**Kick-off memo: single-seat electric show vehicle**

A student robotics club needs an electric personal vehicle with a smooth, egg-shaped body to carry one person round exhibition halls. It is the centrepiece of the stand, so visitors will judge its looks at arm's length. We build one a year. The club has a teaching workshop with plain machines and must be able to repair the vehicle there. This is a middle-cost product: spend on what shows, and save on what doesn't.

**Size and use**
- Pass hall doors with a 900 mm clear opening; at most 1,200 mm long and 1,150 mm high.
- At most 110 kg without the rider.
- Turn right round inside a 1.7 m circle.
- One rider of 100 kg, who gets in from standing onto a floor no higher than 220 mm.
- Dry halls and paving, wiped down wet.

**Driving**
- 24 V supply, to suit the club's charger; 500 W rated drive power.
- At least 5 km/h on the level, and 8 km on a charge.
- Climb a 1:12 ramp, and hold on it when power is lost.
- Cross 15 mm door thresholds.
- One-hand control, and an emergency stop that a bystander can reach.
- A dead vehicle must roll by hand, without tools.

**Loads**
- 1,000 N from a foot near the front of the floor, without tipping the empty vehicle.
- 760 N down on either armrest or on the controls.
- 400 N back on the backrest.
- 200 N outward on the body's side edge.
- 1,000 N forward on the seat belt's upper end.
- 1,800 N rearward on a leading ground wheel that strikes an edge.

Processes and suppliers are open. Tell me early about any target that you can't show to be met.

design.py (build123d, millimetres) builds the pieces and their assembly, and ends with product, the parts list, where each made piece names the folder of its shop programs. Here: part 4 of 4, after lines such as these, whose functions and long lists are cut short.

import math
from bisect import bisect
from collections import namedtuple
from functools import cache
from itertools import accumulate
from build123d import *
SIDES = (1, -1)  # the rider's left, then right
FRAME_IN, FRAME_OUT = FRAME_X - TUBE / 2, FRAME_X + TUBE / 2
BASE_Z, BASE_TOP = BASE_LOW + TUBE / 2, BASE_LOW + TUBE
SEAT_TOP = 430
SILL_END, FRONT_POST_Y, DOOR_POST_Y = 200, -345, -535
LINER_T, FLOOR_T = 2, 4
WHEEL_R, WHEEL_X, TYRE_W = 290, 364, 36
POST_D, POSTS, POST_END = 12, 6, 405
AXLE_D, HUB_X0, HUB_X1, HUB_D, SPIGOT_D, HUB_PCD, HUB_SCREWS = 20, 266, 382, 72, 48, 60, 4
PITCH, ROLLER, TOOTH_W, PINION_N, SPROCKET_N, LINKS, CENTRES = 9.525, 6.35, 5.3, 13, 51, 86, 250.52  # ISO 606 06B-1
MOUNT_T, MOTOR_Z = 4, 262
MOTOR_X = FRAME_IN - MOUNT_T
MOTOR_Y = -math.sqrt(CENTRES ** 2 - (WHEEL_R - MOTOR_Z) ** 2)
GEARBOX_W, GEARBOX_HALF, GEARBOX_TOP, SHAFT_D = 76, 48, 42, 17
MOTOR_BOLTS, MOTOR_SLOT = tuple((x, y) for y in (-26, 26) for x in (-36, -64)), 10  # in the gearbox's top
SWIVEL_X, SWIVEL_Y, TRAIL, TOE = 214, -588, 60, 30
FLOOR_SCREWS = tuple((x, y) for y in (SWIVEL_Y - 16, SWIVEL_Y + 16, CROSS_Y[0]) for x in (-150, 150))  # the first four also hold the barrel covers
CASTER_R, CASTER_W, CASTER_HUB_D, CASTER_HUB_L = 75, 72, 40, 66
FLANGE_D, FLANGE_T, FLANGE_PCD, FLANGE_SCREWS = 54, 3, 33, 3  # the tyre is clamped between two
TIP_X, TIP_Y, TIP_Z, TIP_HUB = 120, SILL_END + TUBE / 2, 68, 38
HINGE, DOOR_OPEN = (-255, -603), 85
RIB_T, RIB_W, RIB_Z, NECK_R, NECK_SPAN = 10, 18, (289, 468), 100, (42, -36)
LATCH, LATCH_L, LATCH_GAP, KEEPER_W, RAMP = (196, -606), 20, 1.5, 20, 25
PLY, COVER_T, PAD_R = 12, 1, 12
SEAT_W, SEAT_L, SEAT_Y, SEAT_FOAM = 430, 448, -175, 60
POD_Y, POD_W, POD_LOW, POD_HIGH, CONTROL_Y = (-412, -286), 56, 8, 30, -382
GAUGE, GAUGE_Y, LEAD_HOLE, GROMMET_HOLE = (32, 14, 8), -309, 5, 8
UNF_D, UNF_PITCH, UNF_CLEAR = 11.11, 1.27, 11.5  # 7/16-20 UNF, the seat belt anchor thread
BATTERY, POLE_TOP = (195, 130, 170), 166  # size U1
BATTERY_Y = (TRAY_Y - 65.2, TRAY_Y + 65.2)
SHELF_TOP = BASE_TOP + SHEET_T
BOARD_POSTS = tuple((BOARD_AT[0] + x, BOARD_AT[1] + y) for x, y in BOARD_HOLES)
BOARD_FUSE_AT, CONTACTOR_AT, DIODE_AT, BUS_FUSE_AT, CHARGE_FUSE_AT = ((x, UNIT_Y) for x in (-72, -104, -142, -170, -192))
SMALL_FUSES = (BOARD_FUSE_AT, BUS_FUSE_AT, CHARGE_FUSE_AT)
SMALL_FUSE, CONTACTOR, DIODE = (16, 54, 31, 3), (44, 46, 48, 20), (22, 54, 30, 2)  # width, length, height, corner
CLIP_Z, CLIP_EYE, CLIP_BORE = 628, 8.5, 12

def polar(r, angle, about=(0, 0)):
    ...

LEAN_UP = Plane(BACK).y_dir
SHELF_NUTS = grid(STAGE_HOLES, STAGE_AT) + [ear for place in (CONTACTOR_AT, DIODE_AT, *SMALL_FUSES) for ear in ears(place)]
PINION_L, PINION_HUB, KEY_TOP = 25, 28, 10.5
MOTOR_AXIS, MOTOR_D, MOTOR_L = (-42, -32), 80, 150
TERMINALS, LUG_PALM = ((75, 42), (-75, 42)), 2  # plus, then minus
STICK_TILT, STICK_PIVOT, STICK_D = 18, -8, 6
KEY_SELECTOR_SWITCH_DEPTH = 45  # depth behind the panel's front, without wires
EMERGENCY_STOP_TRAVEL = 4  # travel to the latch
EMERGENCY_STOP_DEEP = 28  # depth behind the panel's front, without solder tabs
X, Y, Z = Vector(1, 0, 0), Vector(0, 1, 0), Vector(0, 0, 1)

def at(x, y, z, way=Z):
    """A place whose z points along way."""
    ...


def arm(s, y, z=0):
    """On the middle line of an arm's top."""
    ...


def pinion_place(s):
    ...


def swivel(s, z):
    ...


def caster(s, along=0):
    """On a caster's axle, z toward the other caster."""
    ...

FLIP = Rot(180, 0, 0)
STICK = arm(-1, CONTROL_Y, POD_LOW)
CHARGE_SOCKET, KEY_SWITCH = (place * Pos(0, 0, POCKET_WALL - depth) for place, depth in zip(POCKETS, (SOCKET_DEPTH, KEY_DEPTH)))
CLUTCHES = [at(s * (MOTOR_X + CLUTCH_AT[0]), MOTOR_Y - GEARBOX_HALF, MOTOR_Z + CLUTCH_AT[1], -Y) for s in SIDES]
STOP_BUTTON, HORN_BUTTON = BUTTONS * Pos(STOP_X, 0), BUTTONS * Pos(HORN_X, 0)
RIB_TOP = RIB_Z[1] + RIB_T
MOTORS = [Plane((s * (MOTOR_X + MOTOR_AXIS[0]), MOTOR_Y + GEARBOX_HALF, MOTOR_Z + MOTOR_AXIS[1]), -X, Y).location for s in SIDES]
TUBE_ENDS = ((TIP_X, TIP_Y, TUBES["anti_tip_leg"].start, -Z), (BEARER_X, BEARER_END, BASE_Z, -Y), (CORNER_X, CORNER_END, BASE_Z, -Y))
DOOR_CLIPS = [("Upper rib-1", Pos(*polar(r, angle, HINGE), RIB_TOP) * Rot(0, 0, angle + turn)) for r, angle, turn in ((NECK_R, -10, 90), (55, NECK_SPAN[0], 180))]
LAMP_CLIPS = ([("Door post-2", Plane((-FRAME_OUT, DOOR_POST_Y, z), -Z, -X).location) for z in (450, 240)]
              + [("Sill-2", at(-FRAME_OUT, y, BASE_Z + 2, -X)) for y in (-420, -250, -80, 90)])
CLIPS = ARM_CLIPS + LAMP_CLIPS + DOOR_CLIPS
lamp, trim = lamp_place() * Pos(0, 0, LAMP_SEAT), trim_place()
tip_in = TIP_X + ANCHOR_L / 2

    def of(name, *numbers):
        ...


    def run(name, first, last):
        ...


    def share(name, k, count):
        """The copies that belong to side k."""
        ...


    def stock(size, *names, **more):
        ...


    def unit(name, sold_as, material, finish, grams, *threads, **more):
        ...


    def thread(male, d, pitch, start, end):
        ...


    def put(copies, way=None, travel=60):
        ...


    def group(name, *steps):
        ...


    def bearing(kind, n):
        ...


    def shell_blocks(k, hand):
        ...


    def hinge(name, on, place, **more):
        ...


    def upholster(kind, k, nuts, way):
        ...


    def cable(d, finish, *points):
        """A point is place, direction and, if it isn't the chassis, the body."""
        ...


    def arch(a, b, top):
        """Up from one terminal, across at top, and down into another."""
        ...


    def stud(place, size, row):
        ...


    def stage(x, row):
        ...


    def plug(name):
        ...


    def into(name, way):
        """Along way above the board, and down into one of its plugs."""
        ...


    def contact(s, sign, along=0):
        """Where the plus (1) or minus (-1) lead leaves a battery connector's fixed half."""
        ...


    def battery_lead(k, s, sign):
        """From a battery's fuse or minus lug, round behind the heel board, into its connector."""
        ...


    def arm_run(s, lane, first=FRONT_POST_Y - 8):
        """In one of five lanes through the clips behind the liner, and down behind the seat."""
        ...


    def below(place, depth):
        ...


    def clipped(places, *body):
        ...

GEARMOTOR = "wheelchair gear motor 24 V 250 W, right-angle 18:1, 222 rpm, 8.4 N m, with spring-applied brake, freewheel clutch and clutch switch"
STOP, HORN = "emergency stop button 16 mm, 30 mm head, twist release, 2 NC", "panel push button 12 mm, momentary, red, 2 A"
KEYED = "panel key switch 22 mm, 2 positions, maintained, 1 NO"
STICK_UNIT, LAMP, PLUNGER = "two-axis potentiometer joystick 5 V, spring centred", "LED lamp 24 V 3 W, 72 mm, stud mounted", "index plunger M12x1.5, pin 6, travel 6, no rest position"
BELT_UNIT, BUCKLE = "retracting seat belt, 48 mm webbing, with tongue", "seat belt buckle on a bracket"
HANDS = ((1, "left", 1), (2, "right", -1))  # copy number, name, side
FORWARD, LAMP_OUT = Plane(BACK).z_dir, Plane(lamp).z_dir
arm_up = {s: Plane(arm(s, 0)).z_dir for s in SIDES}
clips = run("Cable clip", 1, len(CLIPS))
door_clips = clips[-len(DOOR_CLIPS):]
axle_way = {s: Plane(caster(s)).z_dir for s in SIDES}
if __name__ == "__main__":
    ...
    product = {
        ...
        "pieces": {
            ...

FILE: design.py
            **stock("ISO7380 M6x20", "Bracket screw"), **stock("ISO7380 M6x45", "Wheel screw"),
            **stock("ISO7380 M6x35", "Back screw"), **stock("ISO7380 M5x25", "Connector screw"), **stock("ISO4017 M6x12", "Terminal bolt"),
            **stock("ISO4017 M8x20", "Motor screw"), **stock("ISO4026 M5x5", "Set screw"), **stock("ISO4762 M6x10", "Door stop screw"),
            **stock("ISO4017 M10x110", "Caster bolt"), **stock("ISO4017 M8x50", "Anti-tip bolt"),
            **stock("ISO7089 M8", "Motor washer", "Anti-tip washer"),
            **stock("ISO7089 M16", "Axle washer"), **unit("Bracket washer", "large washer ISO 7093 M6, 18 x 1.6", "steel", "zinc steel", 2.8),
            **stock("ISO4035 M8", "Hinge nut"), **stock("ISO7040 M10", "Caster nut"),
            **stock("ISO7040 M12", "Hub nut", "Stem nut"), **stock("ISO7040 M16", "Axle nut"),
            **stock("CLINCH M4", "Unit nut"), **stock("CLINCH M5", "Cover nut"),
            **stock("seat belt anchor bolt 7/16-20 UNF x 7/8, hexagon head, grade 5", "Reel screw", "Buckle screw", material="steel", finish="blackened steel", grams=29,
                    threads=[thread(True, UNF_D, UNF_PITCH, 0, -22.2)]),
            **unit("Reel nut", "hexagon nut 7/16-20 UNF, grade 5", "steel", "zinc steel", 12, thread(False, UNF_D, UNF_PITCH, 0, 9.5)),
            **unit("Lever pin", "slotted spring pin ISO 8752 3 x 14", "spring steel", "blackened steel", 0.5),
            **unit("Tube plug", "ribbed end plug for box tube 25 x 25 x 2", "LDPE", "black plastic", 2.5),
            **unit("Light tube plug", "ribbed end plug for box tube 25 x 25 x 1.5", "LDPE", "black plastic", 2.5),
            **unit("Beam plug", "ribbed end plug for box tube 60 x 25 x 1.5", "LDPE", "black plastic", 5.3),
            **unit("Wood insert", "screw-in insert nut M6 x 12, flanged", "zinc alloy", "zinc", 4, thread(False, 6, 1, -10.8, -2.8), thread(True, 12, -3.5, 0, -10.8)),
            **unit("Shell washer", "rubber-faced steel washer M6, 18 x 2", "steel", "zinc steel", 2.5),
            **unit("Board standoff", "hexagon standoff M3 x 10, female-female, 5.5 across flats, brass", "brass", "brass", 1.8, thread(False, 3, 0.5, 0, 5), thread(False, 3, 0.5, 10, 5)),
            **unit("Left gearbox", GEARMOTOR, "aluminium", "aluminium", 1900, *(thread(False, 8, 1.25, (x, y, GEARBOX_TOP), (x, y, GEARBOX_TOP - 18)) for x, y in MOTOR_BOLTS)),
            **unit("Right gearbox", GEARMOTOR, "aluminium", "aluminium", 1900, *(thread(False, 8, 1.25, (-x, y, GEARBOX_TOP), (-x, y, GEARBOX_TOP - 18)) for x, y in MOTOR_BOLTS)),
            **unit("Motor", GEARMOTOR, "steel", "black paint", 3000), **unit("Brake", GEARMOTOR, "steel", "grey paint", 500),

            **unit("Output shaft", GEARMOTOR, "steel", "steel", 250), **unit("Clutch spindle", GEARMOTOR, "steel", "steel", 45),
            **unit("Key", "parallel key DIN6885 A 5 x 5 x 20, steel C45", "steel C45", "bright steel", 3.7),
            **unit("Pinion", "sprocket 06B-1, 13 teeth, bore 17, keyway 5", "steel C45", "steel", 93, thread(False, 5, 0.8, (PINION_HUB / 2, 0, PINION_L / 2), (KEY_TOP + 0.3, 0, PINION_L / 2))),
            **unit("Wheel sprocket", "plate sprocket 06B-1, 51 teeth, bore 48, four holes on 60", "steel C45", "steel", 495),
            **unit("Chain", "roller chain 06B-1, simplex, 86 pitches", "steel", "grey steel", 335),
            **unit("Tyre", "wheelchair tyre 22 x 1 3/8 (37-501), with foam insert", "rubber", "black rubber", 750),
            **unit("Caster tyre", "urethane foam tyre 150 x 72, bore 38, for a flanged two-piece hub", "rubber", "black rubber", 480),
            **unit("Anti-tip wheel", "solid wheel 75 x 32, bore 12, plain bearing, nylon", "pa6", "black plastic", 120),
            **unit("Battery", "sealed lead-acid battery 12 V 35 Ah, size U1", "ABS", "dark grey plastic", 10800, *(thread(False, 6, 1, (x, y, POLE_TOP), (x, y, POLE_TOP - 12)) for x, y in TERMINALS)),
            **unit("Battery strap", "webbing strap 25 mm with cam buckle", "fabric", "blue fabric", 45),
            **unit("Power stage", "two-channel brushed motor driver 24 V, 2 x 50 A peak, current and temperature limited, with enable input", "aluminium", "aluminium", 420),
            **unit("Contactor", "DC contactor 24 V coil, 100 A", "pa6", "black plastic", 250),
            **unit("Bypass diode", "power diode module 100 A 200 V, insulated base", "pa6", "black plastic", 90),
            **unit("Fuse holder", "covered battery terminal fuse holder with 100 A MRBF fuse", "copper", "red plastic", 75),
            **unit("Cable lug", "tubular cable lug 16 mm2, M6, sleeved", "copper", "black plastic", 10),
            **unit("Terminal boot", "push-on insulating cap for an 18 mm battery pole", "rubber", "black rubber", 4),
            **unit("Small fuse holder", "covered blade fuse holder with 5 A fuse", "pa6", "orange plastic", 25),
            **unit("Battery connector", "two-pole quick-release battery connector 120 A, mated pair", "PC", "red plastic", 150),
            **unit("Key switch", KEYED, "pa6", "black plastic", 12, thread(True, 22, 1.5, -2, -16)), **unit("Key switch ring", KEYED, "pa6", "grey plastic", 2.5, thread(False, 22, 1.5, -2, -6.87)),
            **unit("Key switch lock", KEYED, "zinc alloy", "chrome", 24), **unit("Key switch contacts", KEYED, "pa6", "grey plastic", 20),
            **unit("Charge socket", "XLR panel socket, 3 poles, female, D size, 16 A", "pa6", "black plastic", 14),
            **unit("Battery gauge", "LED battery gauge for 24 V lead-acid, 32 x 14 x 8", "PC", "black plastic", 5),
            **unit("Grommet", "push-in sleeve grommet for an 8 mm hole, 5 mm bore", "rubber", "black rubber", 0.3),
            **unit("Stop switch", STOP, "pa6", "black plastic", 5, thread(True, 16, 1, -9.5, -0.5)), **unit("Stop head", STOP, "pa6", "#a02828 plastic", 6),
            **unit("Stop ring", STOP, "pa6", "grey plastic", 1.5, thread(False, 16, 1, -5.9, -2)), **unit("Stop contacts", STOP, "pa6", "grey plastic", 5),
            **unit("Horn switch", HORN, "stainless steel 304", "stainless steel", 5, thread(True, 12, 0.75, 0, -12)), **unit("Horn cap", HORN, "ABS", "#a02828 plastic", 0.8),
            **unit("Horn nut", HORN, "brass", "nickel", 1.1, thread(False, 12, 0.75, 0, 3)),
            **unit("Joystick base", STICK_UNIT, "pa6", "black plastic", 45), **unit("Joystick", STICK_UNIT, "pa6", "black plastic", 15),
            **unit("Lamp", LAMP, "aluminium", "chrome", 65, thread(True, 10, 1, 0, -18)), **unit("Lamp lens", LAMP, "PC", "clear", 16),
            **unit("Lamp nut", "thin hexagon nut M10 x 1, brass", "brass", "nickel", 2, thread(False, 10, 1, 0, 3)),
            **unit("Cable clip", "self-adhesive nylon cable clip 10 mm", "pa6", "white nylon", 1.5),
            **unit("Belt reel", BELT_UNIT, "steel", "black plastic", 380), **unit("Belt webbing", BELT_UNIT, "fabric", "#151515 fabric", 30), **unit("Belt tongue", BELT_UNIT, "steel", "chrome", 17),
            **unit("Buckle", BUCKLE, "steel", "black plastic", 150), **unit("Buckle button", BUCKLE, "ABS", "red plastic", 8),
            **unit("Hinge bush", "flanged plain bush 10 x 12 x 10, flange 18, plastic", "filled pa6 with solid lubricant", "dark grey plastic", 0.7),
            **unit("Hinge screw", "shoulder screw 10 x 12, M8, 12.9", "alloy steel 12.9", "blackened steel", 22, thread(True, 8, 1.25, 0, -13)),
            **unit("Latch body", PLUNGER, "zinc steel", "zinc steel", 16, thread(True, 12, 1.5, 0, -LATCH_L)), **unit("Latch pin", PLUNGER, "steel", "black", 16),
        },
        "bodies": {
            "chassis": ["Caster beam-1"],
            **{f"{h} wheel": [f"{n}-{k}" for n in ("Wheel hub", "Wheel sprocket", "Wheel centre", "Wheel rim", "Tyre", "Push rim")] + share("Wheel disc", k, 2) + share("Hub bearing outer", k, 2)
               + share("Sprocket screw", k, HUB_SCREWS) + share("Wheel screw", k, HUB_SCREWS) + share("Push rim post", k, POSTS) + share("Post screw", k, POSTS) for k, h, _ in HANDS},
            **{f"{h} motor shaft": [f"{n}-{k}" for n in ("Output shaft", "Key", "Pinion", "Set screw")] for k, h, _ in HANDS},
            **{f"{h} swivel": [f"{n}-{k}" for n in ("Caster fork", "Caster stem", "Stem spacer", "Stem nut", "Caster spacer", "Caster bolt", "Caster nut")]
               + of("Bearing washer", k + 2) + share("Stem bearing inner", k, 2) + share("Caster bearing inner", k, 2) + share("Fork spacer", k, 2) for k, h, _ in HANDS},
            **{f"{h} caster": [f"Caster {n}-{k}" for n in ("hub", "tyre", "flange")] + share("Caster bearing outer", k, 2) + share("Flange screw", k, FLANGE_SCREWS) for k, h, _ in HANDS},
            **{f"{h} freewheel": [f"{n}-{k}" for n in ("Clutch spindle", "Freewheel lever", "Lever pin")] for k, h, _ in HANDS},
            **{f"{h} anti-tip": [f"Anti-tip wheel-{k}"] for k, h, _ in HANDS},
            "door": [f"{n}-1" for n in ("Upper rib", "Door skin", "Grille rim", "Grille", "Lamp bezel", "Lamp", "Lamp lens", "Lamp nut", "Hinge stile", "Latch stile", "Lower rib", "Latch body")]
            + run("Stile screw", 1, 8) + of("Hinge bush", 1, 2) + of("Door stop screw", 1, 2) + door_clips,
            "latch": ["Latch pin-1"],
            "stick": ["Joystick-1"], "key": ["Key switch lock-1"], "stop button": ["Stop head-1"], "horn button": ["Horn cap-1"],
        },
        "joins": [
            # MIG welds of the frame and forks, TIG welds of the wheels
            *[[f"{a}-{k}", f"{b}-{k}", "weld"] for k in (1, 2) for a, b in (
                ("Door post", "Sill"), ("Front post", "Sill"), ("Axle post", "Sill"), ("Seat rail", "Front post"), ("Seat rail", "Axle post"), ("Axle boss", "Axle post"),
                ("Motor plate", "Seat rail"), ("Motor plate", "Front post"), ("Motor shelf", "Motor plate"), ("Arm rail", "Front post"), ("Arm rail", "Axle post"),
                ("Knee rail", "Arm rail"), ("Knee rail", "Door post"), ("Upper stay", "Door post"), ("Caster stem", "Caster fork"), ("Threaded boss", "Anti-tip leg"))],
            *[[f"{a}-{k}", b, "weld"] for k in (1, 2) for a, b in (
                ("Sill", "Caster beam-1"), ("Floor bearer", "Caster beam-1"), ("Corner bearer", "Caster beam-1"), ("Caster barrel", "Caster beam-1"), ("Sill", "Cross tube-1"), ("Sill", "Cross tube-2"), ("Sill", "Cross tube-3"), ("Anti-tip leg", "Cross tube-3"),
                ("Front post", "Seat tube-1"), ("Axle post", "Seat beam-1"), ("Cross tube", "Battery tray-1"), ("Hinge lug", "Door post-2"), ("Arm rail", "Back hoop-1"))],
            *[[n, f"{b}-{k}", "weld"] for k in (1, 2) for n, b in zip(share("Shell standoff", k, 3), ("Seat rail", "Axle post", "Axle post"))],
            *[[n, f"Door post-{k}", "weld"] for k in (1, 2) for n in share("Lower stay", k, 2)],
            *[[n, f"Push rim-{k}", "weld"] for k in (1, 2) for n in share("Push rim post", k, POSTS)],
            *[[n, f"{b}-{k}", how] for k in (1, 2) for n in share("Wheel disc", k, 2) for b, how in (("Wheel rim", "weld"), ("Wheel centre", "glue"))],  # the glue is epoxy
            ["Back hoop-1", "Seat beam-1", "weld"], ["Latch keeper-1", "Door post-1", "weld"],
            ["Button plate-1", "Arm rail-1", "weld"],  # from below, along the bay's edge, clear of the shell
            ["Belt post-1", "Back hoop-1", "weld"], ["Belt guide-1", "Belt post-1", "weld"], ["Belt boss-1", "Axle post-2", "weld"],
            *[[f"{a}-{k}", f"{b}-{k}", "press"] for k in (1, 2) for a, b in (("Tube plug", "Sill"), ("Lever pin", "Clutch spindle"), ("Lever pin", "Freewheel lever"))],
            *[[f"Light tube plug-{2 * i + k}", f"{n}-{k}", "press"] for i, n in enumerate(("Anti-tip leg", "Floor bearer", "Corner bearer")) for k in (1, 2)],
            *[[n, f"Battery-{k}", "press"] for k in (1, 2) for n in share("Terminal boot", k, 2)],
            *[[n, "Seat beam-1", "press"] for n in of("Beam plug", 1, 2)], ["Grommet-1", "Arm rail-1", "press"],
            *[[n, f"{seat}-{k}", "press"] for k in (1, 2) for kind, seat in (("Hub", "Wheel hub"), ("Stem", "Caster barrel"), ("Caster", "Caster hub")) for n in share(f"{kind} bearing outer", k, 2)],
            *[[f"{a}-{k}", f"{b}-{k}", "press"] for k in (1, 2) for a, b in (("Tyre", "Wheel rim"), ("Caster tyre", "Caster hub"))],  # each sits tight on its seat, between flanges
            ["Key switch contacts-1", "Key switch-1", "clamp"],  # by the carrier's own screw, which is not drawn
            ["Hinge bush-1", "Lower rib-1", "press"], ["Hinge bush-2", "Upper rib-1", "press"],
            # the sheet flows into a clinch nut's groove and teeth
            *[[n, "Electronics plate-1", "press"] for n in run("Unit nut", 1, len(SHELF_NUTS)) + of("Cover nut", 1, 2)],
            *[[n, "Rear deck-1", "press"] for n in of("Cover nut", 3, 4)],
            # methacrylate adhesive on ABS, contact adhesive in the upholstery
            *[[f"{n}-1", "Door skin-1", "glue"] for n in ("Grille rim", "Grille", "Lamp bezel", "Hinge stile", "Latch stile")],
            *[[n, f"{h.title()} shell-1", "glue"] for k, h, _ in HANDS for n in [f"{h.title()} trim-1", *shell_blocks(k, h)]],
            ["Lamp lens-1", "Lamp-1", "glue"], ["Battery gauge-1", "Button pod-1", "glue"],
            *[[f"{n}-1", "Hood-1", "glue"] for n in ("Hood foot", "Left hood bracket", "Right hood bracket")],
            *[[f"{c} {layer}-{k}", f"{c} board-{k}", "glue"] for c, k in (("Seat", 1), ("Back", 1), ("Arm", 1), ("Arm", 2)) for layer in ("foam", "cover")],
            *[[n, b, "glue"] for n, (b, _) in zip(clips, CLIPS)],  # by their own adhesive pads
            *[[f"Battery strap-{k}", b, "tie"] for k in (1, 2) for b in (f"Battery-{k}", "Battery tray-1")],  # drawn tight by a cam buckle
        ],
        "joints": [
            *[hinge(f"{h} wheel", "chassis", at(s * WHEEL_X, 0, WHEEL_R, X)) for _, h, s in HANDS],
            *[hinge(f"{h} motor shaft", "chassis", at(s * MOTOR_X, MOTOR_Y, MOTOR_Z, X)) for _, h, s in HANDS],
            *[hinge(f"{h} swivel", "chassis", swivel(s, BASE_TOP)) for _, h, s in HANDS],
            *[hinge(f"{h} caster", f"{h} swivel", swivel(s, CASTER_R) * at(0, -TRAIL, 0, X)) for _, h, s in HANDS],
            *[hinge(f"{h} anti-tip", "chassis", at(s * (tip_in + TIP_HUB / 2), TIP_Y, TIP_Z, X)) for _, h, s in HANDS],
            *[hinge(f"{h} freewheel", "chassis", CLUTCHES[k - 1], range=sorted([0, 90 * s]), holds_by=[f"Clutch spindle-{k}", f"{h.title()} gearbox-1"]) for k, h, s in HANDS],
            hinge("door", "chassis", at(*HINGE, RIB_Z[0], -Z), range=[0, DOOR_OPEN], after={"latch": 6}, holds_by="hand"),
            {"name": "latch", "type": "slide", "on": "door", "moves": "latch", "at": [*LATCH, RIB_TOP], "axis": [0, 0, 1], "range": [0, 6]},  # its own spring pushes it home
            hinge("key", "chassis", KEY_SWITCH, range=[-90, 0]),
            {**hinge("stop button", "chassis", STOP_BUTTON * FLIP, range=[0, EMERGENCY_STOP_TRAVEL]), "type": "slide"},
            {**hinge("horn button", "chassis", HORN_BUTTON * FLIP, range=[0, 1.5]), "type": "slide"},
            {"name": "stick", "type": "ball", "on": "chassis", "moves": "stick", "at": tuple((STICK * Pos(0, 0, STICK_PIVOT)).position), "axis": tuple(arm_up[-1]),
             "range": [-STICK_TILT, STICK_TILT], "holds_by": ["Joystick-1", "Joystick base-1"]},  # it keeps no setting: its own spring centres it
        ],
        "stops": [{"joint": "door", "at": 0, "between": ["Latch body-1", "Door stop screw-3"]},
                  {"joint": "door", "at": DOOR_OPEN, "between": ["Door stop screw-1", "Hinge lug-1"]}],  # the upper hinge has the same
        "couples": [{"follows": f"{h} motor shaft", "drive": f"{h} wheel", "ratio": SPROCKET_N / PINION_N, "between": [f"Pinion-{k}", f"Wheel sprocket-{k}"], "belt": f"Chain-{k}"} for k, h, _ in HANDS],
        # 8.4 N m at 222 rpm, through 51:13 at 95 %: 31 N m at 57 rpm, which is 6.2 km/h; 90 N m at the driver's limit of 40 A
        "drives": [{"joint": f"{h} wheel", "by": [f"{h.title()} gearbox-1", f"Output shaft-{k}"], "rated": 31, "peak": 90, "speed": 340, "brake": True} for k, h, _ in HANDS],
        "rolls": {"along": [0, -1, 0], "wheels": [[f"{h} wheel", f"Tyre-{k}"] for k, h, _ in HANDS]},
        "tools": [{"on": "Seat board-1", "at": [0, SEAT_Y, SEAT_TOP + PLY + SEAT_FOAM], "payload_kg": 100}],
        "carries": [{"on": ["Seat board-1"], "newtons": 1000}],
        "seat": "Seat cover-1",
        # Supply rails
        #   24 V, 80 A peak, from two 12 V 35 Ah batteries: each has a 100 A fuse on its plus pole and its own 120 A connector; the harness puts them
        #     in series, and feeds contactor and power stage, all in 16 mm2. A diode across the contactor leads braking current back when it is open
        #   24 V, a 5 A fuse each, in 1 mm2 from the contactor's battery side: control board (J1); charging socket, 4 A
        #   24 V, 2 A fused on the control board, through the key switch (J2, 0.5 mm2): lamp, battery gauge, stop button
        #   RUN, 24 V, behind the stop button and a self-holding relay that only turning the key on picks up: brakes, contactor coil, precharge
        #   12 V 0.1 A and 5 V 0.05 A from the board's regulators: horn; microcontroller and joystick
        # Loads and inputs
        #   left and right motor, 13 A rated and 40 A peak: the power stage's two channels, 2 x 4 mm2
        #   in 0.5 mm2: left and right brake, 0.28 A each, by Q1 and Q5 in series, with the clutch switches, at J5 and J6;
        #     contactor coil, 0.2 A, by Q2, and the power stage's precharge through a third 5 A fuse, at J7
        #   in 0.25 mm2: stop button, horn button and battery gauge at J3; joystick at J4; lamp, 0.13 A, by Q3 at J8; the power stage's serial line and enable at J9
        #   in 0.2 mm2: the charging socket's inhibit contact at J10
        # A cable of several cores is drawn as one; the return cores of board and socket go on to the power stage's minus terminal
        "cables": [
            *[cable(8, colour, *battery_lead(k, s, sign)) for k, _, s in HANDS for sign, colour in ((1, "red"), (-1, "black"))],
            cable(8, "red", (contact(1, 1), Y), ((150, -130, 384), -X), ((-130, -130, 356), -X), (contact(-1, -1), -Y)),
            cable(8, "red", (contact(-1, 1), Y), ((-130, 60, 345), (0.4, 1, -0.3)), (stud(CONTACTOR_AT, CONTACTOR, 1), -Z)),
            cable(8, "black", (contact(1, -1), Y), ((60, 100, 375), (-1, 1, -0.2)), (stage(0, 1), -Z)),
            cable(8, "red", *arch(stud(CONTACTOR_AT, CONTACTOR, -1), stage(-40, -1), 272)),
            *[cable(5, "red", *arch(stud(CONTACTOR_AT, CONTACTOR, row), stud(DIODE_AT, CONTACTOR, row), 258), (stud(DIODE_AT, DIODE, row), -Z)) for row in SIDES],
            *[cable(8, "black", *arch((place * Pos(0, MOTOR_D / 2 + 6, MOTOR_L - 18)).position, stage(x, -1), 332)) for place, x in zip(MOTORS, (30, -10))],
            *[cable(5, "white", *arch((place * Pos(0, 41, MOTOR_L + 14)).position, plug(name), 305)) for place, name in zip(MOTORS, ("J5", "J6"))],
            cable(4, "red", *arch(stud(CONTACTOR_AT, CONTACTOR, 1), stud(BOARD_FUSE_AT, SMALL_FUSE, -1), 259)),
            cable(4, "red", *arch(stud(BOARD_FUSE_AT, SMALL_FUSE, 1), plug("J1"), 272)),
            cable(3, "red", *arch(stud(DIODE_AT, DIODE, -1), stud(BUS_FUSE_AT, SMALL_FUSE, -1), 235)),
            cable(3, "red", *arch(stud(BUS_FUSE_AT, SMALL_FUSE, 1), plug("J7"), 318)),
            cable(4, "red", *arch(stud(DIODE_AT, DIODE, 1), stud(CHARGE_FUSE_AT, SMALL_FUSE, -1), 249)),
            cable(4, "red", below(CHARGE_SOCKET * Pos(0, 4), 24), ((282, -400, 606), (0, 1, 0.4)), *arm_run(1, 4), ((190, 215, 335), -X), ((-150, 190, 310), (-1, -0.6, -0.3)),
                  (stud(CHARGE_FUSE_AT, SMALL_FUSE, 1), -Z)),
            cable(3, "grey", below(CHARGE_SOCKET * Pos(0, -4), 24), ((284, -402, 613), (0, 1, 0.4)), *arm_run(1, 0), ((215, 215, 320), (-1, 0, -0.6)), *into("J10", (-1, -0.8, 0))),
            cable(4, "grey", ((KEY_SWITCH * Pos(0, 20, 8 - KEY_SELECTOR_SWITCH_DEPTH)).position, Z), ((-294, -406, 644), (0.5, 1, 0)), *arm_run(-1, 1),
                  ((-120, 210, 340), X), ((30, 205, 310), X), *into("J2", (1, -0.6, 0))),
            cable(3.5, "white", *arch((CONTACTOR_AT[0] - 14, CONTACTOR_AT[1], SHELF_TOP + CONTACTOR[2] - 6), plug("J7"), 295)),
            cable(4, "grey", *arch(stage(35, 1), plug("J9"), 262)),
            cable(4, "grey", below(STICK, 30), *arm_run(-1, 4), ((-120, 200, 330), X), ((60, 200, 320), X), *into("J4", (1, -0.5, 0))),
            *[cable(4, "grey", start, *arm_run(1, *lane), ((215 + 5 * lane[0], 200, 350), (-0.4, 0, -1)), *into("J3", (-1, -1, 0)))
              for start, *lane in ((below(STOP_BUTTON, EMERGENCY_STOP_DEEP), 2), (below(HORN_BUTTON, 18), 3))],
            cable(4, "grey", below(arm(1, GAUGE_Y, POD_HIGH), GAUGE[2]), below(arm(1, GAUGE_Y), 16), *arm_run(1, 1, -240), ((228, 200, 350), (-0.4, 0, -1)), *into("J3", (-1, -1, 0))),
            # the lamp's lead follows the swan neck and crosses on the hinge's axis, so that it keeps its length
            cable(3.5, "black", ((lamp * Pos(0, 0, -18)).position, -LAMP_OUT, "door"), ((-60, -652, 515), (-1, -0.2, -0.3), "door"), ((-135, -662, RIB_TOP + 12), (-1, 0.3, -0.2), "door"),
                  *clipped(DOOR_CLIPS[:1], "door"), ((*polar(NECK_R - 5, NECK_SPAN[0] - 8, HINGE), RIB_TOP + CLIP_EYE), (-1, 0.5, 0), "door"), *clipped(DOOR_CLIPS[1:], "door"),
                  ((*HINGE, RIB_TOP + 24), (-1, 0.3, 0.5), "door"), ((-FRAME_OUT - CLIP_EYE - 3, DOOR_POST_Y - 30, RIB_TOP + 26), Y), *clipped(LAMP_CLIPS),
                  ((-258, 135, 230), Z), ((-170, 110, 365), (1, -0.3, 0)), ((40, 60, 355), (1, 0, -0.3)), *into("J8", (1, 0.3, 0))),
        ],
        "order": [
            put("Caster beam-1"), put(of("Caster barrel", 1, 2), Z), put(of("Floor bearer", 1, 2) + of("Corner bearer", 1, 2), -Y), put(of("Sill", 1, 2), Y), put(of("Cross tube", 1, 2, 3), Z),
            put("Battery tray-1", -Z), put(of("Anti-tip leg", 1, 2), Y), put([f"{n} post-{k}" for n in ("Door", "Front", "Axle") for k in (1, 2)], Z),
            *[step for k, _, s in HANDS for step in (put([f"Axle boss-{k}", f"Seat rail-{k}"], X * s), put(f"Motor plate-{k}", [X * -30 * s, Z * 600]), put(f"Motor shelf-{k}", [X * -30 * s, Z * 600]),
                                                     put(share("Shell standoff", k, 3), X * s), put(f"Threaded boss-{k}", X * s, 200))],
            put("Belt boss-1", -X, 100), put("Seat tube-1", Z, 300), put("Seat beam-1", Y, 250), put("Back hoop-1", LEAN_UP, 300),
            put("Belt post-1", -FORWARD, 150), put("Belt guide-1", -FORWARD, 150), *[put(f"Arm rail-{k}", X * s, 200) for k, _, s in HANDS],
            put(of("Knee rail", 1, 2), Z, 400), put("Button plate-1", Z, 400),
            put(of("Hinge lug", 1, 2) + ["Latch keeper-1"] + run("Lower stay", 1, 4) + of("Upper stay", 1, 2), -Y, 160), put("Door stop screw-3", Z, 600),
            put(of("Tube plug", 1, 2), Y), *[put(share("Light tube plug", k, 2), end[3]) for k, end in enumerate(TUBE_ENDS, 1)], put("Beam plug-1", X), put("Beam plug-2", -X),
            put(clips[:2], X, 100), put(clips[2:-len(DOOR_CLIPS)], -X, 100), put("Grommet-1", [arm_up[1] * -15, X * 100]),

            *[step for k, h, s in HANDS for step in (
                put(f"Bulkhead-{k}", X * s, 150), put(share("Bulkhead screw", k, 3), [Y * 30, X * 150 * s]),
                put(f"Stub axle-{k}", X * s, 150), put(f"Axle washer-{k}", [X * -40 * s, Y * 260]), put(f"Axle nut-{k}", [X * -40 * s, Y * 260]),
                group(f"{h} gear motor", put([f"{h.title()} gearbox-1", f"Motor-{k}", f"Brake-{k}", f"Output shaft-{k}", f"Clutch spindle-{k}"]),
                      put(f"Freewheel lever-{k}", -Y), put(f"Lever pin-{k}", X * -s)),
                put(f"@{h} gear motor", [X * -130 * s, Z * 15, Y * -360, Z * 800]), put(share("Motor washer", k, 4), Z, 800), put(share("Motor screw", k, 4), Z, 800),
                put(f"Battery connector-{k}", [X * -40 * s, Z * 800]), put(share("Connector screw", k, 2), [X * -60 * s, Z * 800]),
                put(f"Key-{k}", [Plane(pinion_place(s)).x_dir * 12, X * 200 * s]), put(f"Pinion-{k}", X * s, 200), put(f"Set screw-{k}", [Plane(pinion_place(s)).x_dir * 20, X * 200 * s]),
                group(f"{h} hub", put(f"Wheel hub-{k}"), put(bearing("Hub", 2 * k - 1), X * -s), put(f"Hub spacer-{k}", X * s, 120), put(bearing("Hub", 2 * k), X * s),
                      put(f"Wheel sprocket-{k}", X * -s), put(share("Sprocket screw", k, HUB_SCREWS), X * -s)),
                put(f"@{h} hub", X * s, 160), put(f"Bearing washer-{k}", X * s), put(f"Hub nut-{k}", X * s), {"put": [f"Chain-{k}"], "in_place": "opened"},  # at its connecting link; then the motor is drawn forward and tightened
                put(f"Chain guard-{k}", X * s, 170), put(share("Guard screw", k, 2), X * s, 170))],

            group("electronics", put("Electronics plate-1"), put(run("Unit nut", 1, len(SHELF_NUTS)), -Z), put(of("Cover nut", 1, 2), -Y, 250),
                  put(["Power stage-1", "Contactor-1", "Bypass diode-1"] + run("Small fuse holder", 1, len(SMALL_FUSES)) + run("Board standoff", 1, len(BOARD_POSTS)), Z, 100),
                  put(run("Unit screw", 1, len(SHELF_NUTS)), Z, 100),
                  put(share("Board screw", 1, len(BOARD_POSTS)), -Z), put("Control board-1", Z, 100), put(share("Board screw", 2, len(BOARD_POSTS)), Z, 100)),
            put("@electronics", [Z * 15, Y * 300]), put(run("Plate screw", 1, 4), [Z * 40, Y * 300]),
            # a battery gets its fuse, leads and boots on the bench, and goes in and out with them through the footwell; the straps stay on the tray
            *[step for k in (2, 1) for step in (
                group(f"battery {k}", put(f"Battery-{k}"), put([f"Fuse holder-{k}", f"Cable lug-{k}"], Z), put(share("Terminal bolt", k, 2), Z), put(share("Terminal boot", k, 2), Z)),
                put(f"@battery {k}", [Z * 80, Y * (-500 - BATTERY_Y[k - 1]), Z * 900]))],
            {"put": of("Battery strap", 1, 2), "in_place": "threaded"},
            put("Belly pan-1", -Z, 150), put(run("Pan screw", 1, 6), -Z, 150),

            *[step for k, h, s in HANDS for step in (
                group(f"{h} caster wheel", put(f"Caster hub-{k}"), put(f"Caster tyre-{k}", -axle_way[s], 90), put(bearing("Caster", 2 * k - 1), -axle_way[s]),
                      put(f"Caster spacer-{k}", axle_way[s], 90), put(bearing("Caster", 2 * k), axle_way[s]),
                      put(f"Caster flange-{k}", -axle_way[s]), put(share("Flange screw", k, FLANGE_SCREWS), -axle_way[s]),
                      put(f"Fork spacer-{2 * k - 1}", -axle_way[s]), put(f"Fork spacer-{2 * k}", axle_way[s])),
                group(f"{h} fork", put(f"Caster fork-{k}"), put(f"Caster stem-{k}", Z), put(f"@{h} caster wheel", -Z, 160),
                      put(f"Caster bolt-{k}", -axle_way[s], 130), put(f"Caster nut-{k}", axle_way[s])),
                put(bearing("Stem", 2 * k - 1), -Z, 200), put(f"Stem spacer-{k}", [Z * 57, X * -80 * s, Z * 800]), put(bearing("Stem", 2 * k), [Z * 20, X * -80 * s, Z * 800]),
                put(f"@{h} fork", -Z, 250), put(f"Bearing washer-{k + 2}", [Z * 24, X * -80 * s, Z * 800]), put(f"Stem nut-{k}", [Z * 20, X * -80 * s, Z * 800]),
                group(f"{h} roller", put(f"Anti-tip bolt-{k}"), put(f"Anti-tip washer-{k}", X * -s, 100), put(f"Anti-tip sleeve-{k}", X * -s, 100), put(f"Anti-tip wheel-{k}", X * -s, 100)),
                put(f"@{h} roller", X * s, 320))],

            put("Floor plate-1", [Z * 67, Y * -400]), *[put(f"Barrel cover-{k}", [Z * 1, X * -90 * s, Z * 800]) for k, _, s in HANDS],
            put(run("Floor screw", 1, len(FLOOR_SCREWS)), Z, 800),
            group("door frame", put("Upper rib-1"), put(["Hinge stile-1", "Latch stile-1"], -Z), put(run("Stile screw", 1, 4), Z), put("Lower rib-1", -Z), put(run("Stile screw", 5, 8), -Z),
                  put(of("Hinge bush", 1, 2) + of("Door stop screw", 1, 2), [Z * -20, X * -80]), put(["Latch body-1", "Latch pin-1"], Z), put(door_clips, Z)),
            group("nose door", put("Door skin-1"), put("Grille rim-1", -Y), put("Grille-1", Y, 150), put("Lamp bezel-1", LAMP_OUT), put(["Lamp-1", "Lamp lens-1"], LAMP_OUT),
                  put("Lamp nut-1", -LAMP_OUT, 120), put("@door frame", Y, 150)),
            put("@nose door", [Z * 10, Y * -300]), *[step for k in (1, 2) for step in (put(f"Hinge screw-{k}", [Z * 30, X * -200]), put(f"Hinge nut-{k}", [Z * -12, X * -200]))],

            *[step for k, h, s in HANDS for step in (
                group(f"{h} side", put(f"{h.title()} shell-1"), put(f"{h.title()} trim-1", X * s), put(shell_blocks(k, h), X * -s, 150)), put(f"@{h} side", X * s, 220),
                put(share("Shell washer", k, 3), X * s, 100), put(share("Shell screw", k, 3), X * s, 100), put(share("Jamb screw", k, 3), [X * -120 * s, Y * 100, Z * 800]),
                put(share("Hem screw", k, 3)[0], [Z * 160, Y * 130, X * -130 * s, Z * 800]), put(share("Hem screw", k, 3)[1:], [Z * 160, X * -200 * s, Y * 30, Z * 800]),
                group(f"{h} arm pad", *upholster("Arm", k, of("Wood insert", 9 + 2 * k, 10 + 2 * k), arm_up[s])), put(f"@{h} arm pad", Z, 300),
                put(share("Arm screw", k, 2), [arm_up[s] * -30, X * -100 * s, Z * 400]))],
            group("buttons", put("Button pod-1"), put("Battery gauge-1", arm_up[1])),
            group("hand control", put("Joystick pod-1"), put(["Joystick base-1", "Joystick-1"], arm_up[-1]), put(run("Joystick screw", 1, 4), arm_up[-1])),
            put("@buttons", Z, 300), put("@hand control", Z, 300),
            put(["Horn switch-1", "Horn cap-1"], arm_up[1], 350), put(["Stop switch-1", "Stop head-1"], arm_up[1], 350),
            *[put(n, [arm_up[1] * -40, X * -100, Z * 400]) for n in ("Horn nut-1", "Stop ring-1", "Stop contacts-1")],
            group("left pocket", put("Socket pocket-1"), put("Charge socket-1", -X), put(of("Socket screw", 1, 2), -X)),
            group("right pocket", put("Key pocket-1"), put(["Key switch-1", "Key switch lock-1"], X), put("Key switch ring-1", -X), put("Key switch contacts-1", -X)),
            *[step for k, h, s in HANDS for step in (put(share("Pod screw", k, 2), [arm_up[s] * -30, X * -100 * s, Z * 400]),
                                                     put(f"Liner-{k}", [X * -10 * s, Y * 2, Z * 800]), put(share("Liner screw", k, 6), [X * -100 * s, Z * 800]),
                                                     put(f"@{h} pocket", [X * -110 * s, Z * 500]), put(share("Pocket screw", k, 2), [X * -100 * s, Z * 500]))],
            group("seat", *upholster("Seat", 1, run("Wood insert", 1, 4), Z)), put("@seat", Z, 600), put(run("Seat screw", 1, 4), -Z, 50),
            put(["Buckle-1", "Buckle button-1"], [X * 30, Z * 500]), put("Buckle screw-1", [X * 60, Z * 500]),
            put("Belt reel-1", -FORWARD, 300), put("Reel screw-1", -FORWARD, 300), put("Reel nut-1", FORWARD, 300),
            group("backrest", *upholster("Back", 1, run("Wood insert", 5, 10), FORWARD)), put("@backrest", [FORWARD * 2, LEAN_UP * 600]),
            group("deck", put("Rear deck-1"), put(of("Cover nut", 3, 4), [Y * -20, Z * -60])), put("@deck", Y, 250), put(run("Back screw", 1, 4), -FORWARD, 300), put(of("Deck screw", 1, 2), Z, 300),
            group("top", put("Hood-1"), put("Hood foot-1", -Z), put(["Left hood bracket-1", "Right hood bracket-1"], -LEAN_UP, 100)),
            put("@top", LEAN_UP, 360), put(of("Hood screw", 1, 2), [Z * -80, Y * 150]), put(of("Bracket washer", 1, 2), -FORWARD, 300), put(of("Bracket screw", 1, 2), -FORWARD, 300),
            {"put": ["Belt webbing-1"], "in_place": "threaded"}, put("Belt tongue-1", FORWARD),
            put("Rear cover-1", Y, 120), put(run("Cover screw", 1, 4), Y),

            *[step for k, h, s in HANDS for step in (
                group(f"{h} hand rim", put(f"Push rim-{k}"), put(share("Push rim post", k, POSTS), X * -s)),
                group(f"{h} drive wheel", put(f"Wheel disc-{2 * k - 1}"), put(f"Wheel centre-{k}", X * s), put(f"Wheel disc-{2 * k}", X * s), put(f"Wheel rim-{k}", X * s),
                      {"put": [f"Tyre-{k}"], "in_place": "opened"},  # it is levered over the rim's flange
                      put(f"@{h} hand rim", X * s), put(share("Post screw", k, POSTS), X * -s)),
                put(f"@{h} drive wheel", X * s, 80), put(share("Wheel screw", k, HUB_SCREWS), X * s))],

            put("Heel board-1", [Z * 5, Y * -140, Z * 900]), put(run("Heel screw", 1, 3), [Y * -80, Z * 800]),
        ],
        "show": [
            {"move": {"latch": 6}, "seconds": 0.2}, {"move": {"door": 80}, "seconds": 1}, {"move": {"door": 0}, "seconds": 0.9}, {"move": {"latch": 0}, "seconds": 0.2},
            {"move": {"key": -90}, "seconds": 0.2},
            {"move": {"stick.tilt": 15, "roll": 150, "left swivel": 180 - TOE, "right swivel": TOE - 180}, "seconds": 0.9},
            {"move": {"roll": 1050, "left caster": -math.degrees(900 / CASTER_R), "right caster": -math.degrees(900 / CASTER_R)}, "seconds": 1.5},
            {"move": {"stick.tilt": -15, "roll": 900, "left swivel": -TOE, "right swivel": TOE}, "seconds": 0.7},
            {"move": {"roll": 0, "left caster": -math.degrees(1800 / CASTER_R), "right caster": -math.degrees(1800 / CASTER_R)}, "seconds": 1.4},
            {"move": {"stick.tilt": 0, "key": 0, "left freewheel": 90, "right freewheel": -90}, "seconds": 0.5},
        ],
        "spec": {
            "grams": 83000,
            "size": [820, 1060, 1015], "volts": 24, "watts": 500,
            "loads": [{"on": "Floor plate-1", "newtons": 1000, "way": [0, 0, -1], "at": [0, -680, BASE_TOP + FLOOR_T]},
                      {"on": "Arm board-1", "newtons": 760, "way": [0, 0, -1]},
                      {"on": "Knee rail-1", "newtons": 760, "way": [0, 0, -1]},
                      {"on": "Button plate-1", "newtons": 760, "way": [0, 0, -1]},
                      {"on": "Left grip block-1", "newtons": 200, "way": [1, 0, 0]},
                      {"on": "Belt guide-1", "newtons": 1000, "way": [0, -1, 0]},  # the belt's upper half of the rider at 2 g
                      {"on": "Back board-1", "newtons": 400, "way": [0, 1, 0]},
                      {"on": "Caster fork-1", "newtons": 1800, "way": [0, 1, 0], "at": tuple(caster(1).position)}],
        },
    }
